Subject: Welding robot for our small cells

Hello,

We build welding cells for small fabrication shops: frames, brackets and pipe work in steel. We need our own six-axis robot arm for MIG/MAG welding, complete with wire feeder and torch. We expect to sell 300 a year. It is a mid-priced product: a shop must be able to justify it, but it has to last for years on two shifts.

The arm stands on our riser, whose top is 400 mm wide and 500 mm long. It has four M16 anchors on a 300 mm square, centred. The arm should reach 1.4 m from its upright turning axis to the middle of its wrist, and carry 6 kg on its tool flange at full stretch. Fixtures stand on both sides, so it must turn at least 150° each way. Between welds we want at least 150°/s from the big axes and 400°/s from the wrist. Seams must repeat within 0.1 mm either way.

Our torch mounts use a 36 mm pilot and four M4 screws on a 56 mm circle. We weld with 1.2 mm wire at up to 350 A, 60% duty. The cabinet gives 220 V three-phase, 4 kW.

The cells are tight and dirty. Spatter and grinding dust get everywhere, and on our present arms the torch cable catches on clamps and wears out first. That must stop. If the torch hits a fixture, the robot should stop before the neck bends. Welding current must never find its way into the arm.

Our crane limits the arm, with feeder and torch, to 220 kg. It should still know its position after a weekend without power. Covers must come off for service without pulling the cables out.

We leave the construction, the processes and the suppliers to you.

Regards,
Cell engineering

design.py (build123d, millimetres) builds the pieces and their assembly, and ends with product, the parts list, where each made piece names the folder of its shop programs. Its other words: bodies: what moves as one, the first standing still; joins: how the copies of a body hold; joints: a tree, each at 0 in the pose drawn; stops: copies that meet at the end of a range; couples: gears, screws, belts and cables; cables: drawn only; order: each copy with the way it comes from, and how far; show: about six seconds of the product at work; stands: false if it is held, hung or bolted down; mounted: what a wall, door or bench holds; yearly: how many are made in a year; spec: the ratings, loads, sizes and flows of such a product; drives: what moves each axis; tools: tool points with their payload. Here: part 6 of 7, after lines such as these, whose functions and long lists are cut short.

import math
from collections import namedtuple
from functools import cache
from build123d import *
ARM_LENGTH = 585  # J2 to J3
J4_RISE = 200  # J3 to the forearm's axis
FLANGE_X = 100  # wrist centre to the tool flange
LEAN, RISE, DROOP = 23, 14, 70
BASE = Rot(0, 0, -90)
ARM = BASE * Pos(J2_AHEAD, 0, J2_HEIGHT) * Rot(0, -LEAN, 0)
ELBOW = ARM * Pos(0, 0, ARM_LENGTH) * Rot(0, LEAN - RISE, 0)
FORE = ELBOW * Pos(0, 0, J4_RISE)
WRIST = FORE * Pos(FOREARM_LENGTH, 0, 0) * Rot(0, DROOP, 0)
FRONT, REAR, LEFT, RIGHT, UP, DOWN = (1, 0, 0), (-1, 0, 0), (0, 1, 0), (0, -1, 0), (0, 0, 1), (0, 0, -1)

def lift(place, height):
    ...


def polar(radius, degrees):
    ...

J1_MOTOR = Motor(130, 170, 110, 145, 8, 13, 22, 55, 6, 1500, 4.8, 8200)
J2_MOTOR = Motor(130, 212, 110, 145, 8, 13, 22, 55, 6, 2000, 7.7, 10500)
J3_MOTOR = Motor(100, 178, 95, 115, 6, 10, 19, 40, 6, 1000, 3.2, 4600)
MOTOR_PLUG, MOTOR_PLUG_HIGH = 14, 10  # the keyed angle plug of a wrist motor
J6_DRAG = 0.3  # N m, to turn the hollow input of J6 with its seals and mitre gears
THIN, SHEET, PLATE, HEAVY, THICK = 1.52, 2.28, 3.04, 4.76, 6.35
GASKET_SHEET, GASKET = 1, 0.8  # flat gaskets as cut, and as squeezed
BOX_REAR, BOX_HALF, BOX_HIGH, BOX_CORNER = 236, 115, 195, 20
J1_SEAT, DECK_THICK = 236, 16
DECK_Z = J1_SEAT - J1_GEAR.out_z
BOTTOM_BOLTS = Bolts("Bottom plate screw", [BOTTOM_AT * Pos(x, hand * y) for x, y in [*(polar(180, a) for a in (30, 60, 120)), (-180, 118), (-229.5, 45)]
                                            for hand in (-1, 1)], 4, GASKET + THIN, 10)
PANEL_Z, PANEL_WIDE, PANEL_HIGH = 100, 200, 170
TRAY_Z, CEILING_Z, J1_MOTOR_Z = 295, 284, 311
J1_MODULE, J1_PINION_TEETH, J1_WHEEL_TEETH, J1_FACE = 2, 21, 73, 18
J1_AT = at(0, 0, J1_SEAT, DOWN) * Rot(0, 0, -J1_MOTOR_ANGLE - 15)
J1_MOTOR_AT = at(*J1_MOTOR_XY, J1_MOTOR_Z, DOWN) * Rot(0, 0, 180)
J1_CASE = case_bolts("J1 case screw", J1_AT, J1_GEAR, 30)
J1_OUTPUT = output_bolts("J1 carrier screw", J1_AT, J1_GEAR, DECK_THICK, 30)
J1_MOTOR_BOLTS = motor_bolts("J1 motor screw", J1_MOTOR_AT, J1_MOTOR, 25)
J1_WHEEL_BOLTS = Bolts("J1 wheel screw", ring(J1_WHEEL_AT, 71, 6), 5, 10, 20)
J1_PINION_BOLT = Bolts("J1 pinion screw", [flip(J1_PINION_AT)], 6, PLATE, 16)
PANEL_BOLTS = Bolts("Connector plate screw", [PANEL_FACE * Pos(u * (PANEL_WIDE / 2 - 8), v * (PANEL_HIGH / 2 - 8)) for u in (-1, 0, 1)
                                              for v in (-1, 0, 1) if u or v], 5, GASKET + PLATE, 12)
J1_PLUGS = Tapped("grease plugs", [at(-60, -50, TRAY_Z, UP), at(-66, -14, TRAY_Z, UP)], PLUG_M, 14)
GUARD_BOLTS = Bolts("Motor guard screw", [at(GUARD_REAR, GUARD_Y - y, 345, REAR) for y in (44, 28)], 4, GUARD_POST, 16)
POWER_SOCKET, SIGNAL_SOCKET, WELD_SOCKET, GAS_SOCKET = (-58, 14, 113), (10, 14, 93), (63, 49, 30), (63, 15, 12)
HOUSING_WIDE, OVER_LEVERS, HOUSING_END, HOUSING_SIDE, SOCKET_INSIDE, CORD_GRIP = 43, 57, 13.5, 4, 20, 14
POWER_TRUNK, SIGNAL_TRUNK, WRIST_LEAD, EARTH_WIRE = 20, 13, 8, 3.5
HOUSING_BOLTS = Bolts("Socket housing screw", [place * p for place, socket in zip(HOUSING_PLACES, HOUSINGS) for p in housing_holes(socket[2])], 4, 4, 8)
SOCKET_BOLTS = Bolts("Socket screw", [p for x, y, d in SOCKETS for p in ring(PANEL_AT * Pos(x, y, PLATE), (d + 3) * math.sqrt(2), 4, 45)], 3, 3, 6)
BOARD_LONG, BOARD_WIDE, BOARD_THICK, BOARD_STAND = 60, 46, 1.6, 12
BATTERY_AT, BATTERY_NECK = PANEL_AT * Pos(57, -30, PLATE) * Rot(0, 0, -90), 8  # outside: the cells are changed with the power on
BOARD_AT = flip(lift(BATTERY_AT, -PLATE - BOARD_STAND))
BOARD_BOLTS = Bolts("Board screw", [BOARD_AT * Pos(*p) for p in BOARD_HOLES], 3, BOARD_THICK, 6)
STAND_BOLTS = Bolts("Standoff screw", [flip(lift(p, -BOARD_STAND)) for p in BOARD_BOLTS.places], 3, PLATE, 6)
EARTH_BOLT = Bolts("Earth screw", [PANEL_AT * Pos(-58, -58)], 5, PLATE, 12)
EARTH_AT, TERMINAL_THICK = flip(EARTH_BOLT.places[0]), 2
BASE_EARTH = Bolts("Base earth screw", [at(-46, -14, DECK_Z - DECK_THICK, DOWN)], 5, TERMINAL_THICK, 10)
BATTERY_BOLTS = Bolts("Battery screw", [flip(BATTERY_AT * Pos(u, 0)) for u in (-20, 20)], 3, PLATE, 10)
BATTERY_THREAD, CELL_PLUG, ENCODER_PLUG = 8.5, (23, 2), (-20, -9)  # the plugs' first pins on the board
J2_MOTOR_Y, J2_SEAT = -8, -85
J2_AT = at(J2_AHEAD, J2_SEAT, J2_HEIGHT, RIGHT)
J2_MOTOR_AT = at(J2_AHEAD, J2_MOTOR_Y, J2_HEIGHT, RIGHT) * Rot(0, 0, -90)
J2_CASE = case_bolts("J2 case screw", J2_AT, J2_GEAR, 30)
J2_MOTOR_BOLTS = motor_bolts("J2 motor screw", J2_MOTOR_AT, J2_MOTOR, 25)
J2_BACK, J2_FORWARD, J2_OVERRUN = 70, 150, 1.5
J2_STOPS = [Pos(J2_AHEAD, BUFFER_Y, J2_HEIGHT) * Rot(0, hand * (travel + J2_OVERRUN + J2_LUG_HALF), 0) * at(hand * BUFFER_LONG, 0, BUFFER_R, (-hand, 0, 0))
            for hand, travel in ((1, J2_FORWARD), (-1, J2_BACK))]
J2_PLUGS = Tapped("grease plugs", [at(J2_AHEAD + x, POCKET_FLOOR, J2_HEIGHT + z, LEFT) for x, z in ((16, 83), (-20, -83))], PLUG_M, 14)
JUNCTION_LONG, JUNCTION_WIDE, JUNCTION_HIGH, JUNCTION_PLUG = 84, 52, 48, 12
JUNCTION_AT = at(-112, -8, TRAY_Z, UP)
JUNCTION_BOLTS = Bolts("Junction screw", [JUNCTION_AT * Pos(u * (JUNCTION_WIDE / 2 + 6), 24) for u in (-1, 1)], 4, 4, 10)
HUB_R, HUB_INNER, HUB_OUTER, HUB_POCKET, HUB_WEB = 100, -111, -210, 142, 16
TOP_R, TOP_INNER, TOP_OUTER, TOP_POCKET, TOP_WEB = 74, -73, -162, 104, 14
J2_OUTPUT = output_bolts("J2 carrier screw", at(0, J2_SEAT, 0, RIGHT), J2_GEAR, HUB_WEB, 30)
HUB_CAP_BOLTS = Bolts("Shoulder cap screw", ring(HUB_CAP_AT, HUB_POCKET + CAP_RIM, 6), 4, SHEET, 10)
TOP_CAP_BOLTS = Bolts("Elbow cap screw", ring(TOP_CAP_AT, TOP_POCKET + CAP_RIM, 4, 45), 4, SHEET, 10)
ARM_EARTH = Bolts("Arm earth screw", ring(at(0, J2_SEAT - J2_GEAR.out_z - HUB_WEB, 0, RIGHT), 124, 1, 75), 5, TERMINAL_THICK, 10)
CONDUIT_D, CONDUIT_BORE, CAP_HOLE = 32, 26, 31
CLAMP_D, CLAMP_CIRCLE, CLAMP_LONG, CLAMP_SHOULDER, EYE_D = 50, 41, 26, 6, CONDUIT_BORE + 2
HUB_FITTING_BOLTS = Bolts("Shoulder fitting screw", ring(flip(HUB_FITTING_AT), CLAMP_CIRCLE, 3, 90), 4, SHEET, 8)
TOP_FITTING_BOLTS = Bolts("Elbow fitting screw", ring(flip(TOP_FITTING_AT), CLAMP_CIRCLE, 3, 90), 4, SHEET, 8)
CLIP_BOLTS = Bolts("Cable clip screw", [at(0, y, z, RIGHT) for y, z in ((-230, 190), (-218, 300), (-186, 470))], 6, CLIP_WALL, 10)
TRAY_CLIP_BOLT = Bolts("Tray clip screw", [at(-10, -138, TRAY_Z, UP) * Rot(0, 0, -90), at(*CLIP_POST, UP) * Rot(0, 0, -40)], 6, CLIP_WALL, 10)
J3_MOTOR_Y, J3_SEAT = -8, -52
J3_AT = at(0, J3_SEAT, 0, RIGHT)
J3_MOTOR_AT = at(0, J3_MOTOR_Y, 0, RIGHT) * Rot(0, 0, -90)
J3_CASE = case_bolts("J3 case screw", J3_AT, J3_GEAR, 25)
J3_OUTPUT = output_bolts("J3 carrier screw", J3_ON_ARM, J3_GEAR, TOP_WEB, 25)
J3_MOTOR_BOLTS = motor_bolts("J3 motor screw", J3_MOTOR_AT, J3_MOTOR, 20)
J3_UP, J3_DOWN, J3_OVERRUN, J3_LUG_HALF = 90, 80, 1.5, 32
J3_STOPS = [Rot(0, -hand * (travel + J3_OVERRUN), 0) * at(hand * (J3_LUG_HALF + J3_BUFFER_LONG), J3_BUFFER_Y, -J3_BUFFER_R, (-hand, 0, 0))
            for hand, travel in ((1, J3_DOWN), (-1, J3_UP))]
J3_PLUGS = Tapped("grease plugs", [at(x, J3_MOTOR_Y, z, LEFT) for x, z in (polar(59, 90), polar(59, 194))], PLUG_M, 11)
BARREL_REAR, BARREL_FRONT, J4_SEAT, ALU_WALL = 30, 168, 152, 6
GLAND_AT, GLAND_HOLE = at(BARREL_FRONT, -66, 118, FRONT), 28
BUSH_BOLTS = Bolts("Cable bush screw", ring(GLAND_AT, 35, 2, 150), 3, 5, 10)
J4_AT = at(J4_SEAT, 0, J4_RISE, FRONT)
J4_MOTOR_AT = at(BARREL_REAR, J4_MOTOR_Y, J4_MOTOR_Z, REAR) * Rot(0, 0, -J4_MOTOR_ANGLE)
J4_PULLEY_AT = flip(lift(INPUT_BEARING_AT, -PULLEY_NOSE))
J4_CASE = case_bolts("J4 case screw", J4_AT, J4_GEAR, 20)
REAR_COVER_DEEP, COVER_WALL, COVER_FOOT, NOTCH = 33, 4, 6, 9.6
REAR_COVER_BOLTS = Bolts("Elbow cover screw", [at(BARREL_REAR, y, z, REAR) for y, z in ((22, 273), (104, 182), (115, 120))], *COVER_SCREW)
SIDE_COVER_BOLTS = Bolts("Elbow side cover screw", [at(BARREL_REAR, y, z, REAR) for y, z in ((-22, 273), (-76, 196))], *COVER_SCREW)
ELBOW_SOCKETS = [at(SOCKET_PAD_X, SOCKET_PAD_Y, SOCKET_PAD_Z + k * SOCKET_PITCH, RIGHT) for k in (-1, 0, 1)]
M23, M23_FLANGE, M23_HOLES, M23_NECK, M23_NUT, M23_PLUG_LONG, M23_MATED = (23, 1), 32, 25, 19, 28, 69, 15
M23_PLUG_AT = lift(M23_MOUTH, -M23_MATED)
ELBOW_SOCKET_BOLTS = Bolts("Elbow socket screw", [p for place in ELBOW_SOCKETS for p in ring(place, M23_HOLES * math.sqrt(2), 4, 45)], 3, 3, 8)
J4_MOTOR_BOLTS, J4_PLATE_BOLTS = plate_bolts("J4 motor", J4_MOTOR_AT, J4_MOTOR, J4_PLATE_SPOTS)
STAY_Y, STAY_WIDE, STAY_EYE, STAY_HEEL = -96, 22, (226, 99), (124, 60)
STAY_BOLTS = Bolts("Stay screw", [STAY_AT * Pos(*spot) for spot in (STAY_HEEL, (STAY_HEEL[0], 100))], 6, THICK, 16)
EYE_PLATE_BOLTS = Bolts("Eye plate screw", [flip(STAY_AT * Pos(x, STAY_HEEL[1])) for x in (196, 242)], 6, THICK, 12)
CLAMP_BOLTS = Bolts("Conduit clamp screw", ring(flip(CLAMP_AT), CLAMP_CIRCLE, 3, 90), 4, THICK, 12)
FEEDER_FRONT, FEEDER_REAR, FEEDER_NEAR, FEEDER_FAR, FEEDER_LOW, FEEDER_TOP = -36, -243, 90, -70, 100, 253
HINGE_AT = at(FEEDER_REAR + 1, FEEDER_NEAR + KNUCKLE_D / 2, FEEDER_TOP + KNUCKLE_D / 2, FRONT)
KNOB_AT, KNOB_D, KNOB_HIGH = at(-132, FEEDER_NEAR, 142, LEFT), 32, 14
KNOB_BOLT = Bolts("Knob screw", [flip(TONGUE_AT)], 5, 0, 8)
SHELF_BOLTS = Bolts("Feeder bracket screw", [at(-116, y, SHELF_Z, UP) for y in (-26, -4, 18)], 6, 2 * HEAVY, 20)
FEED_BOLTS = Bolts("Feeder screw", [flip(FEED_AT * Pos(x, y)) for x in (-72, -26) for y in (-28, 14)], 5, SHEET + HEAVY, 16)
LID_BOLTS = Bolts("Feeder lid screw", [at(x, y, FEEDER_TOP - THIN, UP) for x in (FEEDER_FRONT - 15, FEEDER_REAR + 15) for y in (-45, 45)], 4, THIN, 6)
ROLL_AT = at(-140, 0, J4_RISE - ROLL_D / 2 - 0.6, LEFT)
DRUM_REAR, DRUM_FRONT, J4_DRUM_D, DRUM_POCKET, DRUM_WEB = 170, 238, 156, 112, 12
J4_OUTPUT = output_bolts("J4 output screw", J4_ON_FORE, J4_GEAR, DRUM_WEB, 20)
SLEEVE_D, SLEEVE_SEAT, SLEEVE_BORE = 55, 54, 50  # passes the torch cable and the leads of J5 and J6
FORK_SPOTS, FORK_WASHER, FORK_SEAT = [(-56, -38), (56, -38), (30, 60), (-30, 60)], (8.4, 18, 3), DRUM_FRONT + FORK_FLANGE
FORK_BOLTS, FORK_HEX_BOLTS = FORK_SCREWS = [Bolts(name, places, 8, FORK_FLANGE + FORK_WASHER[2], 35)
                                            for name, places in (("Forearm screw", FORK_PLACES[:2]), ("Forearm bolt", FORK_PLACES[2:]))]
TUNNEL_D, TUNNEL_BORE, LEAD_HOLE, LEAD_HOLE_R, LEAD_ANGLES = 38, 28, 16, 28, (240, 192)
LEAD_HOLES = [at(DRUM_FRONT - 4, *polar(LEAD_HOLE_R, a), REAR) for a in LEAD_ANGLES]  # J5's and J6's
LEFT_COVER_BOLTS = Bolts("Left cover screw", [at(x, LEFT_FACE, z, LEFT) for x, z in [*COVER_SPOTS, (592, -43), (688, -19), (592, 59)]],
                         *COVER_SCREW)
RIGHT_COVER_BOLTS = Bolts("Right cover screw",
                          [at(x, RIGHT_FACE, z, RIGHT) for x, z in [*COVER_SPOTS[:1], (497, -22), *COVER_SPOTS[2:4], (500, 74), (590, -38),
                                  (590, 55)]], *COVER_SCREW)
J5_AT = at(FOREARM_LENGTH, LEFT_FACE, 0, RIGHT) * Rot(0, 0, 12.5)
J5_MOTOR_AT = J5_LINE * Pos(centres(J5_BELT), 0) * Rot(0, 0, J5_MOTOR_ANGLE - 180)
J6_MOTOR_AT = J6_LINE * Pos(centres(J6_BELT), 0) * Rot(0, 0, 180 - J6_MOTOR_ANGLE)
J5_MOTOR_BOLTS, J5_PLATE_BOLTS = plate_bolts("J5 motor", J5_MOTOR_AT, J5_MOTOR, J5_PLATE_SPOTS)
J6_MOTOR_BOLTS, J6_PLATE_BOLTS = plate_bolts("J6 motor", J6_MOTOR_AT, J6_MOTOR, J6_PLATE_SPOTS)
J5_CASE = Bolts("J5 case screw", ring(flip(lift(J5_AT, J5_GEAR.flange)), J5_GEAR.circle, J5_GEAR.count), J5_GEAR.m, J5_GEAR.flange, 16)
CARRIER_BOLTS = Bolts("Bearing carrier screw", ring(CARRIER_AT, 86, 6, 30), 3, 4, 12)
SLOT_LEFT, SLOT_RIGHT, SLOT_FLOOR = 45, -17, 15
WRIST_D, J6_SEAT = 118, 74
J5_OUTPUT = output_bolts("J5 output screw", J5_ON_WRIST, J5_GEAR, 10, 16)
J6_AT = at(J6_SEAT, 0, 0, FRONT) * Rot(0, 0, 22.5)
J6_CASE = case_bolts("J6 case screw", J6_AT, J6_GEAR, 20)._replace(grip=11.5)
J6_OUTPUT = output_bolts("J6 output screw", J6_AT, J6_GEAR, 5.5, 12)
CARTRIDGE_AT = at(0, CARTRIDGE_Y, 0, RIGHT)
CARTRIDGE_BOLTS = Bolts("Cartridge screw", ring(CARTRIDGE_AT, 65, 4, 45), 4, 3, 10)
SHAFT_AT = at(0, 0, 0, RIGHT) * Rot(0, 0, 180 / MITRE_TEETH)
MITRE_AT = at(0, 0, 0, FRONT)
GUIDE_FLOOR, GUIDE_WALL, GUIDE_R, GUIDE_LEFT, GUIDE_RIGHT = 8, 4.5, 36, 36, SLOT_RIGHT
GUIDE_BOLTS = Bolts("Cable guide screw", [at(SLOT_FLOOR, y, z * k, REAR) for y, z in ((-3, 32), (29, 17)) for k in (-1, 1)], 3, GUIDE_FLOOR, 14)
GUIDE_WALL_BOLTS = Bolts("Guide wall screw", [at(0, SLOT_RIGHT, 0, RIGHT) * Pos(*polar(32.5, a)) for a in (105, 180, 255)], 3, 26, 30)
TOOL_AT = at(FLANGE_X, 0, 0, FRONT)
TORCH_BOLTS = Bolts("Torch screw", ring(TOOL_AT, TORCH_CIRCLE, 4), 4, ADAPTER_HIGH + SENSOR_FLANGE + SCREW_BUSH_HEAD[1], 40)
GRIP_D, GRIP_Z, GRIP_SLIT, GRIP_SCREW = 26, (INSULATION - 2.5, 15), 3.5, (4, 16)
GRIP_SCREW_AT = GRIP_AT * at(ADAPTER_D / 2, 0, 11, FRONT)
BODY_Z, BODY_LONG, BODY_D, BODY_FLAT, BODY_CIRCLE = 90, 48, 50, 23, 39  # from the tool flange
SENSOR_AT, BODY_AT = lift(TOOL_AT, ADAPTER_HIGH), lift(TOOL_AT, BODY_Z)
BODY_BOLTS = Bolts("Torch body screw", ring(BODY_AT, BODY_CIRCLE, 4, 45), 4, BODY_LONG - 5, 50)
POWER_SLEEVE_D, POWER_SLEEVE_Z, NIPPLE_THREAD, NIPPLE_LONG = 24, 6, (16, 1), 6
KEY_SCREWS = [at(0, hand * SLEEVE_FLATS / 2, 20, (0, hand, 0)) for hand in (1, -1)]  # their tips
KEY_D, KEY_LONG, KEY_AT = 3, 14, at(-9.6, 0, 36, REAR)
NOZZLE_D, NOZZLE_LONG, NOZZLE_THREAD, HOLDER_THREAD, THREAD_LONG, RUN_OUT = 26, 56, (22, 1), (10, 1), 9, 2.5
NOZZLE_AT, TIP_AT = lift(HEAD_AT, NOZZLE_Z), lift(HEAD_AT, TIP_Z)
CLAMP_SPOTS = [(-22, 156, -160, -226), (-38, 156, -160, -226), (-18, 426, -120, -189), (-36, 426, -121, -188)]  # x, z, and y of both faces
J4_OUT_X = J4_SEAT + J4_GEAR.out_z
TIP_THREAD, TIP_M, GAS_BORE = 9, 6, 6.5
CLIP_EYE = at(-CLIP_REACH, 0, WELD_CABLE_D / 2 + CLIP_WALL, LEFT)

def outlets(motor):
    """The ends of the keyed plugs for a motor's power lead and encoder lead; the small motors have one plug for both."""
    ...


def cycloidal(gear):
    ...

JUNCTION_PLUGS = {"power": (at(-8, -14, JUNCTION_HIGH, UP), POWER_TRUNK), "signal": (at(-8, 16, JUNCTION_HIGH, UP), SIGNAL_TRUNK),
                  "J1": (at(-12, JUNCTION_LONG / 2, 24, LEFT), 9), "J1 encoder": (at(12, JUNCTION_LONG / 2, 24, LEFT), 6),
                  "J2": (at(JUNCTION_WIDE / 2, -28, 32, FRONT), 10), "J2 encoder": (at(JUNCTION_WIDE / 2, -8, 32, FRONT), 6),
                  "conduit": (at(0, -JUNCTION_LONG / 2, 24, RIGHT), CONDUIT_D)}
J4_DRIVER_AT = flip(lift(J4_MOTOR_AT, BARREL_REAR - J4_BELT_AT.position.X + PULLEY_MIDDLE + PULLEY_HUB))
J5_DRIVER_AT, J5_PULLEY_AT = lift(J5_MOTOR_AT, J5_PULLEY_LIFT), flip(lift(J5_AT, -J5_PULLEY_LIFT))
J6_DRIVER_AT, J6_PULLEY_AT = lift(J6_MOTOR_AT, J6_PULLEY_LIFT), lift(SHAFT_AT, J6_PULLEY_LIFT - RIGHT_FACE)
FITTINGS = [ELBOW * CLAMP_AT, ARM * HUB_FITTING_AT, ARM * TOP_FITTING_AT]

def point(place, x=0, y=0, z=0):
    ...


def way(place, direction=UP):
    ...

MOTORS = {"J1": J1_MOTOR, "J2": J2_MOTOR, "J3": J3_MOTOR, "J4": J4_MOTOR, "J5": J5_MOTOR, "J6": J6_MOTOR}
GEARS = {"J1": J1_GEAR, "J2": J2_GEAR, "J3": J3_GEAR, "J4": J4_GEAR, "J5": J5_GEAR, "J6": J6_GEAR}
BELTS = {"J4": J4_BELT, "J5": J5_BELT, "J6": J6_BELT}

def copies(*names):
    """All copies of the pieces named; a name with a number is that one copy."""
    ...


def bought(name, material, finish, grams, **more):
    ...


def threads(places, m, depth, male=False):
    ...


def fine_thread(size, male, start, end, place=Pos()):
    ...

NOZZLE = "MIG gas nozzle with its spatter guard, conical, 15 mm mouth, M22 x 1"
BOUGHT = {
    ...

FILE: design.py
    "Nozzle": bought(NOZZLE, "copper", "nickel", 72, threads=fine_thread(NOZZLE_THREAD, False, 0, THREAD_LONG)),
    "Nozzle insulator": bought(NOZZLE, "alumina ceramic", "white plastic", 8),
    "Contact tip": bought("MIG contact tip M6 x 28 for 1.2 mm wire", "copper", "copper", 11, threads=threads([Pos()], TIP_M, 7, male=True)),
}


def stator(joint):
    return [f"{joint} motor {part}" for part in ("stator", "brake", "encoder")]


def case(joint):
    return [f"{joint} reducer case"] + [f"{joint} main bearing", f"{joint} output seal"] * cycloidal(GEARS[joint])


def carrier(joint):
    return [f"{joint} reducer carrier", f"{joint} cycloid discs"] if cycloidal(GEARS[joint]) else [f"{joint} flexspline"]


def input_of(joint):
    return f"{joint} reducer input" if cycloidal(GEARS[joint]) else f"{joint} wave generator"


NECK_PARTS = ["Torch neck", "Neck insulation", "Neck conductor", "Neck holder", "Neck collar", "Nozzle seat"]
BODIES = {
    "base": copies("Base", *carrier("J1")),
    "turret": copies("Turret", *case("J1"), *case("J2"), *stator("J1"), *stator("J2"), "J1 O-ring", "J2 O-ring", "J1 case screw", "J2 case screw",
                     "J1 motor screw", "J2 motor screw",
                     "Guard tube seal", "J1 grease plug", "J2 grease plug", "J1 motor O-ring", "J2 motor O-ring", "Motor guard", "Motor guard nut",
                     "Motor guard screw", "Harness junction", "Junction screw",
                     "Tray clip", "Tray clip screw", "Tray plug", "J2 stop"),
    "arm": copies("Lower arm", *carrier("J2"), *carrier("J3"), "J2 carrier screw", "J3 carrier screw", "Shoulder cap", "Shoulder cap screw",
                  "Elbow cap", "Elbow cap screw", "Conduit fitting-2", "Conduit fitting-3", "Conduit screw-2", "Conduit screw-3",
                  "Shoulder fitting screw", "Elbow fitting screw", "Earth terminal-3", "Arm earth screw", "Cable clip", "Cable clip screw",
                  "Arm plug", "Tie plug"),
    "elbow": copies("Elbow housing", *case("J3"), *case("J4"), *stator("J3"), *stator("J4"), "J3 O-ring", "J3 case screw", "J4 case screw",
                    "J3 motor screw", "J4 motor screw", "J3 grease plug",
                    "J3 motor O-ring", "J3 stop", "Conduit stay", "Stay screw", "Conduit fitting-1", "Eye grommet", "Conduit screw-1",
                    "Eye plate", "Eye plate screw", "Conduit clamp screw", "Cable bush", "Cable bush screw",
                    "J4 motor plate", "J4 plate washer", "J4 motor plate screw", "J4 belt", "Input bearing outer ring", "Elbow socket",
                    "Elbow socket screw", "Elbow plug", "Elbow cover gasket", "Upper seam strip", "Lower seam strip",
                    "Elbow cover", "Elbow cover screw", "Elbow side cover", "Elbow side cover screw", "Accessory plate", "Feeder bracket",
                    "Feeder bracket screw", "Feeder case", "Feeder grommet", "Inlet grommet", "Feeder lid nut", "Wire drive", "Feeder screw",
                    "Feeder lid", "Lid leaf", "Feeder lid screw"),
    "feeder door": copies("Feeder door", "Door leaf", "Feeder window", "Latch housing", "Latch nut"),
    "feeder latch": copies("Feeder knob", "Latch tongue", "Knob screw"),
    "forearm": copies("Forearm", "J4 drum", "J4 sleeve", *carrier("J4"), *case("J5"), *stator("J5"), *stator("J6"), "J4 output screw",
                      "Forearm screw", "Forearm bolt", "Forearm washer", "Lead grommet", "Hole plug", "Felt ring", "J5 case screw",
                      "Left cover gasket", "Right cover gasket",
                      *[f"{joint} {part}" for joint in ("J5", "J6")
                        for part in ("motor plate", "motor screw", "plate washer", "motor plate screw", "belt")],
                      "Left cover", "Left cover screw", "Right cover", "Right cover screw", "Bearing carrier", "Bearing carrier screw",
                      "Support bearing outer ring", "Dowel-1"),
    "wrist": copies("Wrist housing", *carrier("J5"), *case("J6"), "J5 output screw", "Cartridge", "Cartridge screw", "Support bearing inner ring",
                    "Shaft bearing outer ring", "J6 shaft seal", "Cartridge O-ring", "Guide wall screw",
                    "Wrist ring", "Dowel-2", "J6 case screw", "Cable guide", "Cable guide screw", "Guide tube", "J6 grease plug"),
    "torch": copies("Tool flange", *carrier("J6"), "J6 output screw", "Guide tube seal", "Torch adapter", "Collision sensor", "Torch screw",
                    "Torch boot", "Torch body", "Torch body screw", "Dowel-3", "Neck key", "Torch insulator", "Power sleeve", "Key screw",
                    "Insulating flange", "Insulating dowel", "Screw bush", "Cable grip", "Cable grip screw", "Sensor plug", "Nipple O-ring",
                    "Cable nipple", "Gas O-ring", *NECK_PARTS, "Tip holder", "Nozzle insulator", "Contact tip", "Nozzle"),
    "J1 input": copies("J1 reducer input", "J1 wheel", "J1 wheel screw"),
    "J1 rotor": copies("J1 motor rotor", "J1 pinion", "J1 pinion washer", "J1 pinion screw"),
    "J2 rotor": copies("J2 motor rotor", "J2 reducer input"),
    "J3 rotor": copies("J3 motor rotor", "J3 reducer input"),
    "J4 input": copies("J4 wave generator", "J4 pulley", "Hub screw-7", "Input bearing inner ring"),
    "J4 rotor": copies("J4 motor rotor", "J4 motor pulley", "Hub screw-1"),
    "J5 input": copies("J5 wave generator", "J5 pulley", "Hub screw-2"),
    "J5 rotor": copies("J5 motor rotor", "J5 motor pulley", "Hub screw-3"),
    "J6 input": copies("J6 wave generator", "Mitre wheel", "Mitre wheel screw"),
    "J6 shaft": copies("J6 shaft", "Mitre pinion", "J6 pulley", "Backlash shim", "Shaft bearing inner ring", "Hub screw-5", "Hub screw-6"),
    "J6 rotor": copies("J6 motor rotor", "J6 motor pulley", "Hub screw-4"),
    "feed roll": copies("Feed roll"),
}


def hinge(name, on, moves, place, direction=UP, limits=None):
    return {"name": name, "type": "hinge", "on": on, "moves": moves, "at": point(place),
            "axis": way(place, direction)} | ({"range": limits} if limits else {})


def spindle(name, on, place, direction=UP):
    return hinge(name, on, name, place, direction)


DOOR_OPEN = 264.2  # the knob lies on the lid
JOINTS = [
    hinge("J1", "base", "turret", BASE * Pos(0, 0, J1_SEAT), UP, [-170, 170]),
    hinge("J2", "turret", "arm", ARM * Pos(0, J2_SEAT, 0), LEFT, [LEAN - J2_BACK, LEAN + J2_FORWARD]),
    hinge("J3", "arm", "elbow", ELBOW * Pos(0, J3_SEAT, 0), LEFT, [RISE - LEAN - J3_UP, RISE - LEAN + J3_DOWN]),
    hinge("J4", "elbow", "forearm", FORE * Pos(J4_SEAT, 0, 0), FRONT, [-150, 150]),
    hinge("J5", "forearm", "wrist", WRIST, LEFT, [-120 - DROOP, 120 - DROOP]),
    hinge("J6", "wrist", "torch", WRIST * Pos(J6_SEAT, 0, 0), FRONT, [-220, 220]),
    spindle("J1 input", "turret", BASE * J1_AT, DOWN), spindle("J1 rotor", "turret", BASE * J1_MOTOR_AT, DOWN),
    spindle("J2 rotor", "turret", BASE * J2_MOTOR_AT, DOWN), spindle("J3 rotor", "elbow", ELBOW * J3_MOTOR_AT, DOWN),
    spindle("J4 input", "elbow", ELBOW * J4_AT), spindle("J4 rotor", "elbow", ELBOW * J4_MOTOR_AT, DOWN),
    spindle("J5 input", "forearm", FORE * J5_AT, DOWN), spindle("J5 rotor", "forearm", FORE * J5_MOTOR_AT),
    spindle("J6 input", "wrist", WRIST * J6_AT), spindle("J6 shaft", "wrist", WRIST * CARTRIDGE_AT),
    spindle("J6 rotor", "forearm", FORE * J6_MOTOR_AT),
    spindle("feed roll", "elbow", ELBOW * ROLL_AT),
    hinge("feeder door", "elbow", "feeder door", ELBOW * HINGE_AT, UP, [0, DOOR_OPEN]) | {"holds_by": "hand", "after": {"feeder latch": 90}},
    hinge("feeder latch", "feeder door", "feeder latch", ELBOW * KNOB_AT, UP, [0, 90]) | {"holds_by": copies("Latch housing", "Feeder knob")},
]


def geared(joint, follows, sense):
    return {"follows": follows, "drive": joint, "ratio": sense * GEARS[joint].ratio, "between": copies(input_of(joint), carrier(joint)[0]),
            "unit": True}


def belted(joint, drive):
    return {"follows": f"{joint} rotor", "drive": drive, "between": copies(f"{joint} motor pulley", f"{joint} pulley"), "belt": f"{joint} belt-1"}


COUPLES = [
    geared("J1", "J1 input", -1), geared("J2", "J2 rotor", 1), geared("J3", "J3 rotor", -1), geared("J4", "J4 input", -1),
    geared("J5", "J5 input", -1), geared("J6", "J6 input", -1),
    {"follows": "J1 rotor", "drive": "J1 input", "ratio": -J1_WHEEL_TEETH / J1_PINION_TEETH, "between": copies("J1 pinion", "J1 wheel")},
    {"follows": "J6 shaft", "drive": "J6 input", "ratio": -1, "between": copies("Mitre pinion", "Mitre wheel")},
    belted("J4", "J4 input"), belted("J5", "J5 input"), belted("J6", "J6 shaft"),
]


def drive(joint, speed):
    """What the motor gives through the gearing, and no more than the reducer bears."""
    gear, belt = GEARS[joint], BELTS.get(joint)
    stage = belt.driven / belt.driver if belt else J1_WHEEL_TEETH / J1_PINION_TEETH if joint == "J1" else 1
    rated, peak = ((times * MOTORS[joint].newton_metres * stage - J6_DRAG * (joint == "J6")) * gear.ratio * (0.8 if cycloidal(gear) else 0.7)
                   for times in (1, 3))
    return {"joint": joint, "by": copies(f"{joint} motor stator", f"{joint} motor rotor"), "rated": int(min(rated, gear.rated)),
            "peak": int(min(peak, gear.peak)), "speed": speed, "brake": True}


DRIVES = [drive("J1", 175), drive("J2", 175), drive("J3", 210), drive("J4", 450), drive("J5", 450), drive("J6", 630) | {"with": "J5"},
          {"joint": "feed roll", "by": copies("Wire drive", "Feed roll"), "rated": 3, "peak": 6, "speed": 950, "brake": False}]


def put(names, place=None, direction=UP, travel=0):
    step = {"put": copies(*([names] if isinstance(names, str) else names))}
    return step | ({"from": way(place, direction), "travel": travel} if place else {})


def fit(group, place, direction, travel):
    return {"put": ["@" + group], "from": way(place, direction), "travel": travel}


def drive_in(frame, bolts, travel=0):
    return put(bolts.name, frame * bolts.places[0], UP, travel or bolts.length + 10)


def group(name, *steps):
    return {"group": name, "steps": list(steps)}


def reducer(joint):
    return [*case(joint), *carrier(joint), input_of(joint)]


def motor(joint):
    return [*stator(joint), f"{joint} motor rotor"]


def sealed_reducer(joint, place, *steps):
    return group(f"{joint} reducer", put(reducer(joint)), {"put": copies(f"{joint} O-ring"), "from": way(place, DOWN), "travel": 80}, *steps)


def sealed_motor(joint, place, *steps):
    return group(f"{joint} motor", put(motor(joint)), put(f"{joint} motor O-ring", place, UP, 65), *steps)


def plate_screws(joint, frame, bolts):
    return [put(f"{joint} plate washer", frame * bolts.places[0], UP, 40), drive_in(frame, bolts, 40)]


def plugs(joint, frame, holes, travel):
    return put(f"{joint} grease plug", frame * holes.places[0], UP, travel)


def belt_motor(joint, frame, place, bolts, pulley_at, hub_screw_copy):
    return group(f"{joint} motor", put(motor(joint)), put(f"{joint} motor plate", frame * place, UP, 40), drive_in(frame, bolts, 120),
                 put(f"{joint} motor pulley", frame * place, UP, 40), put(hub_screw_copy, frame * pulley_at, LEFT, 45))


def wound(name):
    # With its motor slid inward, the belt is hooked over the flanged pulley and slid onto the open one; the motor then slides out to tension it.
    return {"put": copies(name), "in_place": "wound"}


def conduit_fitting(k, frame, bolts):
    return [put(f"Conduit fitting-{k}", frame, RIGHT, 20), drive_in(frame, bolts), put(f"Conduit screw-{k}", FITTINGS[k - 1], LEFT, 15)]


def cover_half(step, bolts, aside):
    """It comes in from the side, behind the belt, and then goes forward onto its face."""
    return [step | {"path": [way(ELBOW, (COVER_WALL - REAR_COVER_DEEP, 0, 0)), way(ELBOW, aside)]}, drive_in(ELBOW, bolts, 50)]


ORDER = [
    sealed_reducer("J1", BASE * J1_AT, put("J1 wheel", BASE, UP, 30), drive_in(BASE, J1_WHEEL_BOLTS)),
    group("base", put("Base"), put("Deck plug", BASE, UP, 110), put("J1 carrier O-ring", BASE, UP, 70)),
    group("guard tube", put("Guard tube"), put("Tube bush-1", BASE, DOWN, 20), put("Tube bush-2", BASE, UP, 20)),
    group("waist", put("Turret"), put("Guard tube seal", BASE, DOWN, 90), fit("J1 reducer", BASE, DOWN, 90), drive_in(BASE, J1_CASE, 80),
          fit("base", BASE, DOWN, 70), drive_in(BASE, J1_OUTPUT, 190), fit("guard tube", BASE, DOWN, 330),
          put("Earth terminal-2", BASE, DOWN, 160), drive_in(BASE, BASE_EARTH, 160),
          put("Bottom gasket", BASE, DOWN, 20), put("Bottom plate", BASE, DOWN, 20), drive_in(BASE, BOTTOM_BOLTS)),
    {"put": ["@waist"]},
    put("J1 stop core", BASE, UP, 70), put("J1 stop", BASE, UP, 30), plugs("J1", BASE, J1_PLUGS, 30), put("Tray plug", BASE, UP, 30),
    group("connector plate", put("Connector plate"), put("Standoff", BASE, FRONT, 20), drive_in(BASE, STAND_BOLTS),
          put("Encoder battery", BASE, REAR, 30), drive_in(BASE, BATTERY_BOLTS), put("Battery board", BASE, FRONT, 20), drive_in(BASE, BOARD_BOLTS),
          drive_in(BASE, EARTH_BOLT, 30), put("Earth terminal-1", BASE, FRONT, 25), put("Earth nut", BASE, FRONT, 25),
          put(["Welding socket", "Gas coupling"], BASE, REAR, 45), drive_in(BASE, SOCKET_BOLTS, 30),
          put(["Power socket", "Signal socket"], BASE, REAR, 45), drive_in(BASE, HOUSING_BOLTS, 50)),
    put("Connector gasket", BASE, REAR, 20), fit("connector plate", BASE, REAR, 50), drive_in(BASE, PANEL_BOLTS, 60),
    sealed_motor("J1", BASE * J1_MOTOR_AT, put("J1 pinion", BASE, DOWN, 60), put("J1 pinion washer", BASE, DOWN, 10), drive_in(BASE, J1_PINION_BOLT)),
    fit("J1 motor", BASE, UP, 280), drive_in(BASE, J1_MOTOR_BOLTS, 200),
    group("motor guard", put("Motor guard"), put("Motor guard nut", BASE, FRONT, 10)), fit("motor guard", BASE, LEFT, 70),
    drive_in(BASE, GUARD_BOLTS),
    put("Harness junction", BASE, UP, 40), drive_in(BASE, JUNCTION_BOLTS, 45), put("Tray clip", BASE, UP, 30), drive_in(BASE, TRAY_CLIP_BOLT, 30),
    # shoulder
    sealed_reducer("J2", BASE * J2_AT), fit("J2 reducer", BASE, RIGHT, 110), drive_in(BASE, J2_CASE, 70), plugs("J2", BASE, J2_PLUGS, 80),
    sealed_motor("J2", BASE * J2_MOTOR_AT), fit("J2 motor", BASE, LEFT, 90), drive_in(BASE, J2_MOTOR_BOLTS, 240),
    *[put(copy, BASE * seat, UP, 20) for copy, seat in zip(copies("J2 stop"), J2_STOPS)],
    put("Lower arm", ARM, RIGHT, 70), drive_in(ARM, J2_OUTPUT, 110), put("Cable clip", ARM, RIGHT, 20), drive_in(ARM, CLIP_BOLTS),
    put("Earth terminal-3", ARM, RIGHT, 70), drive_in(ARM, ARM_EARTH, 70), put("Arm plug", ARM, LEFT, 15), put("Tie plug", ARM, RIGHT, 15),
    # elbow
    sealed_reducer("J3", ELBOW * J3_AT), sealed_motor("J3", ELBOW * J3_MOTOR_AT),
    belt_motor("J4", ELBOW, J4_MOTOR_AT, J4_MOTOR_BOLTS, J4_DRIVER_AT, "Hub screw-1"),
    group("conduit stay", put("Eye plate"), put("Eye grommet", ELBOW, LEFT, 15), *conduit_fitting(1, ELBOW, CLAMP_BOLTS),
          put("Conduit stay", ELBOW, RIGHT, 30), drive_in(ELBOW, EYE_PLATE_BOLTS)),
    group("J4 drum", put("J4 drum"), put("J4 sleeve", FORE, REAR, 40), put("Dowel-1", FORE, FRONT, 15)),
    group("elbow", put("Elbow housing"), put("Cable bush", ELBOW, FRONT, 20), drive_in(ELBOW, BUSH_BOLTS),
          fit("J3 reducer", ELBOW, RIGHT, 90), drive_in(ELBOW, J3_CASE, 60), plugs("J3", ELBOW, J3_PLUGS, 70),
          fit("J3 motor", ELBOW, LEFT, 100), drive_in(ELBOW, J3_MOTOR_BOLTS, 200),
          *[put(copy, ELBOW * seat, UP, 20) for copy, seat in zip(copies("J3 stop"), J3_STOPS)],
          fit("conduit stay", ELBOW, RIGHT, 30), drive_in(ELBOW, STAY_BOLTS),
          put(reducer("J4"), ELBOW, FRONT, 175), drive_in(ELBOW, J4_CASE, 45),
          put(["Input bearing outer ring", "Input bearing inner ring"], ELBOW, REAR, 40),
          put("J4 pulley", ELBOW, REAR, 30), put("Hub screw-7", ELBOW * J4_PULLEY_AT, LEFT, 60),
          fit("J4 motor", ELBOW, REAR, 130), wound("J4 belt"), *plate_screws("J4", ELBOW, J4_PLATE_BOLTS),
          fit("J4 drum", FORE, FRONT, 200), drive_in(FORE, J4_OUTPUT, 75),
          put("Felt ring", ELBOW, REAR, 20), put("Elbow cover gasket", ELBOW, REAR, 40),
          put("Elbow socket", ELBOW, RIGHT, 25), drive_in(ELBOW, ELBOW_SOCKET_BOLTS, 50)),
    fit("elbow", ARM, LEFT, 70), drive_in(ARM, J3_OUTPUT, 100),
    group("shoulder cap", put("Shoulder cap"), *conduit_fitting(2, ARM, HUB_FITTING_BOLTS)), fit("shoulder cap", ARM, RIGHT, 20),
    drive_in(ARM, HUB_CAP_BOLTS),
    group("elbow cap", put("Elbow cap"), *conduit_fitting(3, ARM, TOP_FITTING_BOLTS)), fit("elbow cap", ARM, RIGHT, 20),
    drive_in(ARM, TOP_CAP_BOLTS),
    # forearm and wrist
    group("forearm", put("Forearm"), put("Lead grommet", FORE, REAR, 20)), fit("forearm", FORE, FRONT, 30),
    put(copies("Forearm washer")[:2], FORE, FRONT, 60), put(copies("Forearm washer")[2:], FORE, FRONT, 240),
    *[drive_in(FORE, bolts, 240) for bolts in FORK_SCREWS],
    put(copies("Hole plug")[:2]) | {"path": [way(FORE, (-12, 0, 0)), way(FORE, (0, 0, 50))]}, put(copies("Hole plug")[2:], FORE, FRONT, 15),
    put("Wrist housing", FORE, FRONT, 130), put(reducer("J5"), FORE, LEFT, 40), drive_in(FORE, J5_CASE), drive_in(WRIST, J5_OUTPUT, 150),
    group("J6 reducer", put(reducer("J6")), put("Mitre wheel", WRIST, REAR, 30), put("Mitre wheel screw", WRIST * MITRE_AT, LEFT, 40)),
    fit("J6 reducer", WRIST, FRONT, 70), put("Dowel-2", WRIST, FRONT, 30), put("Wrist ring", WRIST, FRONT, 30), drive_in(WRIST, J6_CASE),
    group("cable guide", put("Cable guide"), put("Guide tube", WRIST, FRONT, 20), put("J6 grease plug", WRIST, REAR, 50)),
    fit("cable guide", WRIST, REAR, 160), drive_in(WRIST, GUIDE_BOLTS, 90), drive_in(WRIST, GUIDE_WALL_BOLTS, 70),
    group("cartridge", put("Cartridge"), put("Cartridge O-ring", WRIST, LEFT, 15), put("J6 shaft seal", WRIST, LEFT, 20),
          put(["Shaft bearing outer ring-1", "Shaft bearing inner ring-1"], WRIST, LEFT, 15),
          put(["Shaft bearing outer ring-2", "Shaft bearing inner ring-2"], WRIST, RIGHT, 15),
          put(["Support bearing outer ring", "Support bearing inner ring"], WRIST, RIGHT, 20),
          put("J6 shaft", WRIST, RIGHT, 60), put("Backlash shim", WRIST, LEFT, 25), put("Mitre pinion", WRIST, LEFT, 25),
          put("Hub screw-6", WRIST * SHAFT_AT, LEFT, 40)),
    fit("cartridge", WRIST, RIGHT, 70), drive_in(WRIST, CARTRIDGE_BOLTS, 60), put("Bearing carrier", FORE, RIGHT, 45),
    drive_in(FORE, CARRIER_BOLTS, 35),
    put("J5 pulley", FORE, LEFT, 30), put("Hub screw-2", FORE * J5_PULLEY_AT, LEFT, 60),
    belt_motor("J5", FORE, J5_MOTOR_AT, J5_MOTOR_BOLTS, J5_DRIVER_AT, "Hub screw-3"), fit("J5 motor", FORE, LEFT, 115), wound("J5 belt"),
    *plate_screws("J5", FORE, J5_PLATE_BOLTS),
    put("J6 pulley", FORE, RIGHT, 30), put("Hub screw-5", WRIST * J6_PULLEY_AT, LEFT, 14),

    belt_motor("J6", FORE, J6_MOTOR_AT, J6_MOTOR_BOLTS, J6_DRIVER_AT, "Hub screw-4"), fit("J6 motor", FORE, RIGHT, 110), wound("J6 belt"),
    *plate_screws("J6", FORE, J6_PLATE_BOLTS),
    put("Left cover gasket", FORE, LEFT, 40), put("Left cover", FORE, LEFT, 40), drive_in(FORE, LEFT_COVER_BOLTS, 50),
    put("Right cover gasket", FORE, RIGHT, 40), put("Right cover", FORE, RIGHT, 40), drive_in(FORE, RIGHT_COVER_BOLTS, 50),
    group("tool flange", put("Tool flange"), put("Guide tube seal", WRIST, REAR, 15)), fit("tool flange", WRIST, FRONT, 20), drive_in(WRIST, J6_OUTPUT),
    # feeder
    put("Accessory plate", ELBOW, UP, 20), put("Feeder bracket", ELBOW, UP, 20), drive_in(ELBOW, SHELF_BOLTS),
    group("feeder case", put("Feeder case"), put("Feeder lid nut", ELBOW, DOWN, 10), put("Feeder grommet", ELBOW, FRONT, 10),
          put("Inlet grommet", ELBOW, REAR, 10)),
    fit("feeder case", ELBOW, UP, 200), put(["Wire drive", "Feed roll"], ELBOW, LEFT, 170), drive_in(ELBOW, FEED_BOLTS, 22),
    group("feeder lid", put("Feeder lid"), put(["Lid leaf", "Door leaf"], ELBOW, UP, 20), put("Feeder door", ELBOW, DOWN, 20),
          put("Feeder window", ELBOW, RIGHT, 20), put(["Latch housing", "Feeder knob"], ELBOW, LEFT, 25), put("Latch nut", ELBOW, RIGHT, 25),
          put("Latch tongue", ELBOW, RIGHT, 15), drive_in(ELBOW, KNOB_BOLT)),
    fit("feeder lid", ELBOW, UP, 170), drive_in(ELBOW, LID_BOLTS),
    group("side cover", put("Elbow side cover"), put(["Upper seam strip", "Lower seam strip"], ELBOW, LEFT, 10)),
    *cover_half({"put": ["@side cover"]}, SIDE_COVER_BOLTS, (0, -110, 110)), *cover_half(put("Elbow cover"), REAR_COVER_BOLTS, (0, 140, 0)),
    put("Elbow plug", ELBOW, REAR, 25),
    # torch
    put("Insulating flange", WRIST, FRONT, 15),
    group("torch adapter", put("Torch adapter"), put("Insulating dowel", WRIST, FRONT, 35), put("Cable grip", WRIST, FRONT, 25),
          put("Cable grip screw", WRIST * TOOL_AT * GRIP_SCREW_AT, UP, 25)),
    group("sensor", put("Collision sensor"), put("Sensor plug", WRIST, REAR, 10), put("Screw bush", WRIST, FRONT, 90)),
    fit("torch adapter", WRIST, FRONT, 20), fit("sensor", WRIST, FRONT, 25), drive_in(WRIST, TORCH_BOLTS, 120),
    put("Torch boot", WRIST, FRONT, 95),
    group("cable end", put("Cable nipple"), put("Nipple O-ring", WRIST, FRONT, 10), put("Power sleeve", WRIST, FRONT, 20)),
    group("power sleeve", put("Torch insulator"), fit("cable end", WRIST, FRONT, 45)),
    group("torch body", put("Torch body"), put("Neck key", WRIST * BODY_AT * KEY_AT, UP, 20), put("Dowel-3", WRIST, REAR, 15),
          fit("power sleeve", WRIST, REAR, 45), *[put(copy, WRIST * BODY_AT * tip, UP, 20) for copy, tip in zip(copies("Key screw"), KEY_SCREWS)]),
    fit("torch body", WRIST, FRONT, 30), drive_in(WRIST, BODY_BOLTS),
    group("neck", put(NECK_PARTS), put("Gas O-ring", WRIST, REAR, 15), put("Tip holder", WRIST * TIP_AT, UP, 20),
          put("Contact tip", WRIST * TIP_AT, UP, 15), put(["Nozzle", "Nozzle insulator"], WRIST * TIP_AT, UP, 60)),
    fit("neck", WRIST, FRONT, 45),
]

FRAMES = {"base": BASE, "turret": BASE, "arm": ARM, "elbow": ELBOW, "forearm": FORE, "wrist": WRIST, "torch": WRIST}


def cable(d, *run, finish="black rubber"):
    """A run is the name of a body, and then points (x, y, z, direction) in that body's frame."""
    through = []
    for item in run:
        if isinstance(item, str):
            body = item
        else:
            through.append([body, point(FRAMES[body], *item[:3]), way(FRAMES[body], Vector(*item[3]).normalized())])
    return {"d": d, "finish": finish, "through": through}


def plug_of(name, out=0):
    """A point in front of one of the junction's plugs."""
    return tuple(lift(JUNCTION_AT * JUNCTION_PLUGS[name][0], out).position)


def from_socket(socket, grip=0, up=0):
    return "base", (SOCKET_X + grip, socket[0], PANEL_Z - socket[1] + up, FRONT)


def round_the_base(hand, x, y):
    """A loop on the floor of the base, on its left (1) or right (-1), then up through the guard tube."""
    return ((-70, hand * 98, 42, (1, hand * 0.4, -0.25)), (60, hand * 128, 28, FRONT), (122, hand * 70, 26, (0, -hand, 0)), (x + 62, y, 26, REAR),
            (x, y, 88, UP), *up_the_tube(x, y))


def up_the_tube(x, y):
    """The three cables make a quarter turn about each other on their way up."""
    low, high, middle = DECK_Z - DECK_THICK - 8, TRAY_Z + JUNCTION_HIGH, Vector(x, y).rotate(Axis.Z, -45)
    return (x, y, low, UP), (middle.X, middle.Y, (low + high) / 2, (middle.Y, -middle.X, 90)), "turret", (y, -x, high, UP)


def onto_the_junction(name, x, y):
    """An arch from the guard tube into a plug on top of the junction."""
    (x, y), (plug_x, plug_y, top) = up_the_tube(x, y)[-1][:2], plug_of(name, JUNCTION_PLUG)
    return ((x + plug_x) / 2, (y + plug_y) / 2, top + (x - plug_x) / 2, (plug_x - x, plug_y - y, 0)), (plug_x, plug_y, top, DOWN), (*plug_of(name), DOWN)


def lead(d, *run):
    """A lead of the upper arm. It keeps its place in the bundle, from the junction to the stay's eye, where its own run begins."""
    own, last = cable(d, *run), Vector(BUNDLE[-1][2])
    shift = Vector(own["through"][0][1]) - Vector(BUNDLE[-1][1])
    shift -= last * shift.dot(last)
    for body, place, direction in BUNDLE[::-1]:
        heading = Vector(direction)
        shift, last = shift - (last + heading) * shift.dot(heading) / (1 + last.dot(heading)), heading
        own["through"].insert(0, [body, point(Pos(place), *shift), direction])
    return own


def in_the_eye(x, z):
    return "elbow", (STAY_EYE[0] + x, STAY_Y + 2, STAY_EYE[1] + z, LEFT)


def through_the_bush(y, z):
    """One of the four leads that run from the stay's eye into the elbow housing."""
    gland = GLAND_AT.position
    return (gland.X + 8, gland.Y + y, gland.Z + z, REAR), (gland.X - 20, gland.Y + y, gland.Z + z, REAR)


def behind_socket(k):
    return (*ELBOW_SOCKETS[k].position, RIGHT)


def out_of_plug(k):
    return (*(ELBOW_SOCKETS[k] * lift(M23_PLUG_AT, M23_PLUG_LONG)).position, REAR)


def on_board(pins):
    return (BOARD_AT * Pos(*pins, BOARD_THICK + 5)).position


def outlet_of(place, motor_sizes, k=0):
    return tuple((place * outlets(motor_sizes)[k]).position)


def beside_plug(place, motor_sizes, hand):
    """Where the lead leaves the side of a wrist motor's plug."""
    plug_at = place * lift(outlets(motor_sizes)[0], -MOTOR_PLUG_HIGH / 2)
    return (*(plug_at * Pos(0, hand * MOTOR_PLUG / 2)).position, Vector(way(plug_at, (0, -hand, 0))))


def to_wrist_motor(k, *run):
    """From its plug round the rear cover, through the J4 sleeve and through its grommet into the forearm."""
    start, (bore_y, bore_z), hole = out_of_plug(k + 1), polar(SLEEVE_BORE / 2 - 5.5, LEAD_ANGLES[k]), LEAD_HOLES[k].position
    across = Vector(0, bore_y - start[1], J4_RISE + bore_z - start[2]).normalized()
    bend = 3 * WRIST_LEAD
    first, last = Vector(*start[:3]) + across * bend, Vector(start[0], bore_y, J4_RISE + bore_z) - across * bend
    return cable(WRIST_LEAD, "elbow", start, (first.X - bend, first.Y, first.Z, across), (last.X - bend, last.Y, last.Z, across),
                 (start[0], bore_y, J4_RISE + bore_z, FRONT), "forearm", (J4_OUT_X + DRUM_WEB - 4, bore_y, bore_z, FRONT),
                 (hole.X - 2, hole.Y, hole.Z, FRONT), (FORK_SEAT, hole.Y, hole.Z, FRONT), *run)


def cable_tie(holes, y):
    """Through a pair of holes in the arm's outer wall, and round the sleeve of leads at y."""
    (left, z, _, face), (right, *_) = sorted(holes)
    middle, face, radius = (left + right) / 2, face + 1, SLEEVE_OF_LEADS / 2 + 1
    head = middle, y + radius, z, REAR
    return cable(2, "arm", head, (middle - radius, y, z, (-0.2, -1, 0)), (left, face + 4, z, RIGHT), (middle, face - 2, z, FRONT),
                 (right, face + 4, z, LEFT), (middle + radius, y, z, (-0.2, 1, 0)), head, finish="black plastic")


# Rails, all from the cabinet, which is left out:
# - motor power, 220 V three-phase from one drive for each motor, which trips on overload;
#   rated J1 9 A, J2 11 A (2.5 mm2, two poles a phase), J3 6 A (1.5 mm2), J4 3 A, J5 1.6 A, J6 1.3 A (0.5 mm2), three times that for seconds:
#   power socket (36 of its 40 poles), 20 mm trunk of 31 cores, junction, then each motor's lead; J5 and J6 by way of the elbow's M23 plugs
# - earth: one core in the trunk, studs on connector plate, base and lower arm, and a core in each motor's lead for the link that it is bolted to
# - brakes, 24 V 4 A in all, from one relay for each axis: two cores of 0.34 mm2 in each motor's lead
# - encoders, 5 V 0.2 A each, from the drives: signal socket, 13 mm trunk, junction, encoder leads (the wrist's lie screened in their 8 mm hybrid
#   leads); 3.6 V back-up from the battery through its fused board
# - feeder, 24 V 5 A (10 A for seconds, two poles a core), and the collision sensor's closed contact, 24 V, which lies in the two-channel stop
#   circuit that cuts the drives: signal socket and trunk, junction, M23 plug, feeder lead, then two pins of the torch socket and
#   two cores inside the torch cable's jacket
# - welding current, 350 A at 60% duty, and gas, 20 l/min: one coaxial cable, 50 mm2 round the gas hose, from the welding socket to the feeder's
#   terminal and valve; then torch cable, nipple, power sleeve, neck conductor, tip holder and contact tip, all under insulation but the tip.
#   The current returns by the work's own lead.
# The three cables through the waist are torsion cables, gripped only at their sockets and on the turret: 0.9 m or more takes J1's 170 degrees.
# The wire's reel and its hose to the feeder's rear inlet belong to the cell, and are left out.
SOCKET_X = SOCKET_INSIDE - BOX_REAR - GASKET - PLATE  # the sockets' inner ends
TRAY_EYE, POST_EYE = (place * CLIP_EYE for place in TRAY_CLIP_BOLT.places)
CLIP_X, CLIP_Y, CLIP_Z = TRAY_EYE.position
CONDUIT_END = STAY_Y - THICK - CLAMP_SHOULDER
SPREAD = 4.5  # of the leads in the bush
SLEEVE_OF_LEADS = 27  # braided, round the leads in the lower arm
POWER_UP, SIGNAL_UP, WELD_UP = (3, -10), (-12, 3), (5, 10)  # their places in the guard tube
J1_OUTLETS, J2_OUTLETS, J3_OUTLETS = ([outlet_of(place, sizes, k) for k in (0, 1)]
                                      for place, sizes in ((J1_MOTOR_AT, J1_MOTOR), (J2_MOTOR_AT, J2_MOTOR), (J3_MOTOR_AT, J3_MOTOR)))
SHOULDER_CONDUIT = ("turret", (*plug_of("conduit"), RIGHT), (*plug_of("conduit", JUNCTION_PLUG), RIGHT), (-112, -124, 329, (0, -1, 0.15)),
                    (-104, -200, 338, (0.2, -1, 0.1)), (-30, -314, 350, (0.85, -0.5, 0.1)), (104, -320, 400, (0.75, 0.4, 0.55)),
                    "arm", (0, HUB_OUTER - SHEET - CLAMP_LONG, 0, LEFT), (0, HUB_OUTER - SHEET - CLAMP_SHOULDER, 0, LEFT))
UP_THE_ARM = ("arm", (0, -182, 34, UP), (-12, -184, 92, (-0.35, -0.2, 1)), (-30, -200, 156, (0, -0.05, 1)), (-28, -181, 300, (0, 0.19, 1)),
              (-27, -164, 426, (0.1, 0.25, 1)), (0, -133, ARM_LENGTH - 60, (0, 0.1, 1)))
ELBOW_CONDUIT = ("arm", (0, TOP_OUTER - SHEET - CLAMP_SHOULDER, ARM_LENGTH, RIGHT), (0, TOP_OUTER - SHEET - CLAMP_LONG + 6, ARM_LENGTH, RIGHT),
                 "elbow", (8, -254, 36, (0.25, -0.6, 0.75)), (68, -286, 102, (0.9, 0, 0.45)), (170, -244, 122, (0.7, 0.7, -0.15)),
                 (STAY_EYE[0], STAY_Y - THICK - CLAMP_LONG, STAY_EYE[1], LEFT), (STAY_EYE[0], CONDUIT_END, STAY_EYE[1], LEFT))
# The torch cable bows up between the beams, so that it has the length for a bend of three diameters at both ends of J5's range.
TO_THE_TORCH = ("elbow", (FEEDER_FRONT - 6, 0, J4_RISE, FRONT), (BARREL_REAR, 0, J4_RISE, FRONT), "forearm", (412, 0, 0, FRONT),
                (478, 0, 44, (1, 0, 1.5)), (556, 0, 88, FRONT), "wrist", (SLOT_FLOOR - GUIDE_FLOOR, 0, 0, FRONT),
                "torch", (FLANGE_X, 0, 0, FRONT), (FLANGE_X + BODY_Z - POWER_SLEEVE_Z, 0, 0, FRONT))
TAIL_X = FLANGE_X + GRIP_Z[1] + 2.2
BUNDLE = cable(CONDUIT_D, *SHOULDER_CONDUIT, *UP_THE_ARM, *ELBOW_CONDUIT)["through"]
EARTH = "#9acd32 plastic"
STUD, BASE_STUD, ARM_STUD = (lift(place, TERMINAL_THICK / 2).position for place in (EARTH_AT, *BASE_EARTH.places, *ARM_EARTH.places))
CABLES = [
    cable(POWER_TRUNK, *from_socket(POWER_SOCKET, CORD_GRIP), *round_the_base(-1, *POWER_UP), *onto_the_junction("power", *POWER_UP)),
    cable(SIGNAL_TRUNK, *from_socket(SIGNAL_SOCKET, CORD_GRIP), (-90, -72, 84, (1, -0.5, -0.2)), (40, -100, 66, FRONT), (90, -56, 60, LEFT),
          (84, 40, 56, (-0.3, 1, 0)), (10, 84, 50, REAR), (-54, 40, 44, (0, -1, 0)), (-34, 6, 56, (0.8, -0.3, 0.7)), (*SIGNAL_UP, 104, UP),
          *up_the_tube(*SIGNAL_UP), *onto_the_junction("signal", *SIGNAL_UP)),
    cable(6, *from_socket(GAS_SOCKET), (-172, 37, 86, (0.24, -0.9, -0.35)), (-182, 15, 66, (-0.75, -0.22, -0.63)),
          (SOCKET_X - 6, WELD_SOCKET[0] - WELD_SOCKET[2] / 2 + 1, PANEL_Z - WELD_SOCKET[1], (-0.5, 1, 0)), finish="blue plastic"),
    cable(EARTH_WIRE, *from_socket(POWER_SOCKET, 0, 19), (-203, -58, 125, (-0.08, 0, 1)),
          (STUD.X + 1, STUD.Y, STUD.Z - 5, (-0.4, 0, 1)), finish=EARTH),
    cable(EARTH_WIRE, "base", (STUD.X + 1, STUD.Y + 5, STUD.Z, (0.6, 1, 0)), (-199, -34, 128, (0.74, 0.35, -0.57)),
          (-155, -20, 103, (0.99, 0.13, -0.04)), (-99, -15, 122, (0.92, 0.03, 0.39)),
          (BASE_STUD.X - 5, BASE_STUD.Y, BASE_STUD.Z - 1, (0.3, 0, 1)), finish=EARTH),
    cable(3, "base", (*lift(BATTERY_AT, -PLATE - 2).position + (0, -BATTERY_NECK / 2, 0), (0.3, -1, 0)), (-221, 28, 137, (0.92, -0.15, 0.36)),
          (-204, 42, 149, (-0.08, 0.95, 0.3)), (*on_board(CELL_PLUG), REAR), finish="red plastic"),
    cable(4, *from_socket(SIGNAL_SOCKET, 0, 20), (-198, 37, 108, (0.09, 0.99, 0.07)),
          (*on_board(ENCODER_PLUG), REAR)),
    cable(9, "turret", (*plug_of("J1"), LEFT), (*plug_of("J1", JUNCTION_PLUG), LEFT), (-124, 86, 360, UP),
          (J1_OUTLETS[0][0] + 12, J1_OUTLETS[0][1], J1_OUTLETS[0][2] - 13, UP)),
    cable(6, "turret", (*plug_of("J1 encoder"), LEFT), (*plug_of("J1 encoder", JUNCTION_PLUG), LEFT), (-96, 66, 345, UP), (-90, 58, 430, UP),
          (J1_OUTLETS[1][0] + 10, J1_OUTLETS[1][1] - 13, J1_OUTLETS[1][2], LEFT)),
    cable(10, "turret", (*plug_of("J2"), FRONT), (*plug_of("J2", JUNCTION_PLUG), FRONT), (-44, -76, 317, (0, -1, -0.25)),
          (CLIP_X, CLIP_Y - 3, CLIP_Z, FRONT),
          (58, -119, 315, (0.79, 0.55, 0.27)), (74, -88, 320, LEFT), (78, -10, 318, LEFT), (112, 42, 318, (0.8, 1, 0)),
          (J2_OUTLETS[0][0], J2_OUTLETS[0][1] - 13, J2_OUTLETS[0][2] + 10, (0, 1, 0.4))),
    cable(6, "turret", (*plug_of("J2 encoder"), FRONT), (*plug_of("J2 encoder", JUNCTION_PLUG), FRONT), (-47, -58, 306, (0.1, -1, -0.3)),
          (CLIP_X, CLIP_Y + 5, CLIP_Z, FRONT), (33, -115, 310, (0.99, 0.06, 0.15)), (58, -88, 314, LEFT), (62, -10, 314, LEFT), (96, 34, 330, (1, 1, 0)),
          (128, 140, 330, LEFT), (J2_OUTLETS[1][0] - 13, J2_OUTLETS[1][1], J2_OUTLETS[1][2] + 10, FRONT)),
    # the two conduits and the sleeve between them, and in them the arm's earth wire and the leads of J3 (power and encoder), J4, J6, J5 and the feeder
    cable(CONDUIT_D, *SHOULDER_CONDUIT), cable(CONDUIT_D, *ELBOW_CONDUIT), cable(SLEEVE_OF_LEADS, *UP_THE_ARM),
    cable_tie(CLAMP_SPOTS[:2], -200), cable_tie(CLAMP_SPOTS[2:], -164),
    cable(EARTH_WIRE, *SHOULDER_CONDUIT, (0, -200, 0, LEFT), (ARM_STUD.X - 1, ARM_STUD.Y - 1, ARM_STUD.Z - 5, (0.3, 0.1, 1)), finish=EARTH),
    lead(10, *in_the_eye(0, -7.8), (192, -36, 72, (-0.7, 0.6, -0.25)), (144, 6, 56, (-0.6, 0.1, -0.7)),
         (102, 6, 6, (-0.6, 0, -0.8)), (60, 16, -46, (-0.7, 0.5, -0.5)),
         (10, 80, -59, (-0.3, 1, 0)), (J3_OUTLETS[0][0], J3_OUTLETS[0][1] - 10, J3_OUTLETS[0][2] + 7, LEFT)),
    lead(6, *in_the_eye(8.2, -4.6), (198, -28, 68, (-0.7, 0.6, -0.25)), (150, 10, 48, (-0.6, 0.1, -0.7)),
         (110, 12, -8, (-0.65, 0, -0.75)), (82, 13, -34, (-0.75, 0.15, -0.6)), (60, 30, -59, (-0.55, 0.75, -0.35)),
         (32, 90, -58, (-0.1, 1, 0)), (J3_OUTLETS[1][0] + 10, J3_OUTLETS[1][1], J3_OUTLETS[1][2] + 7, REAR)),
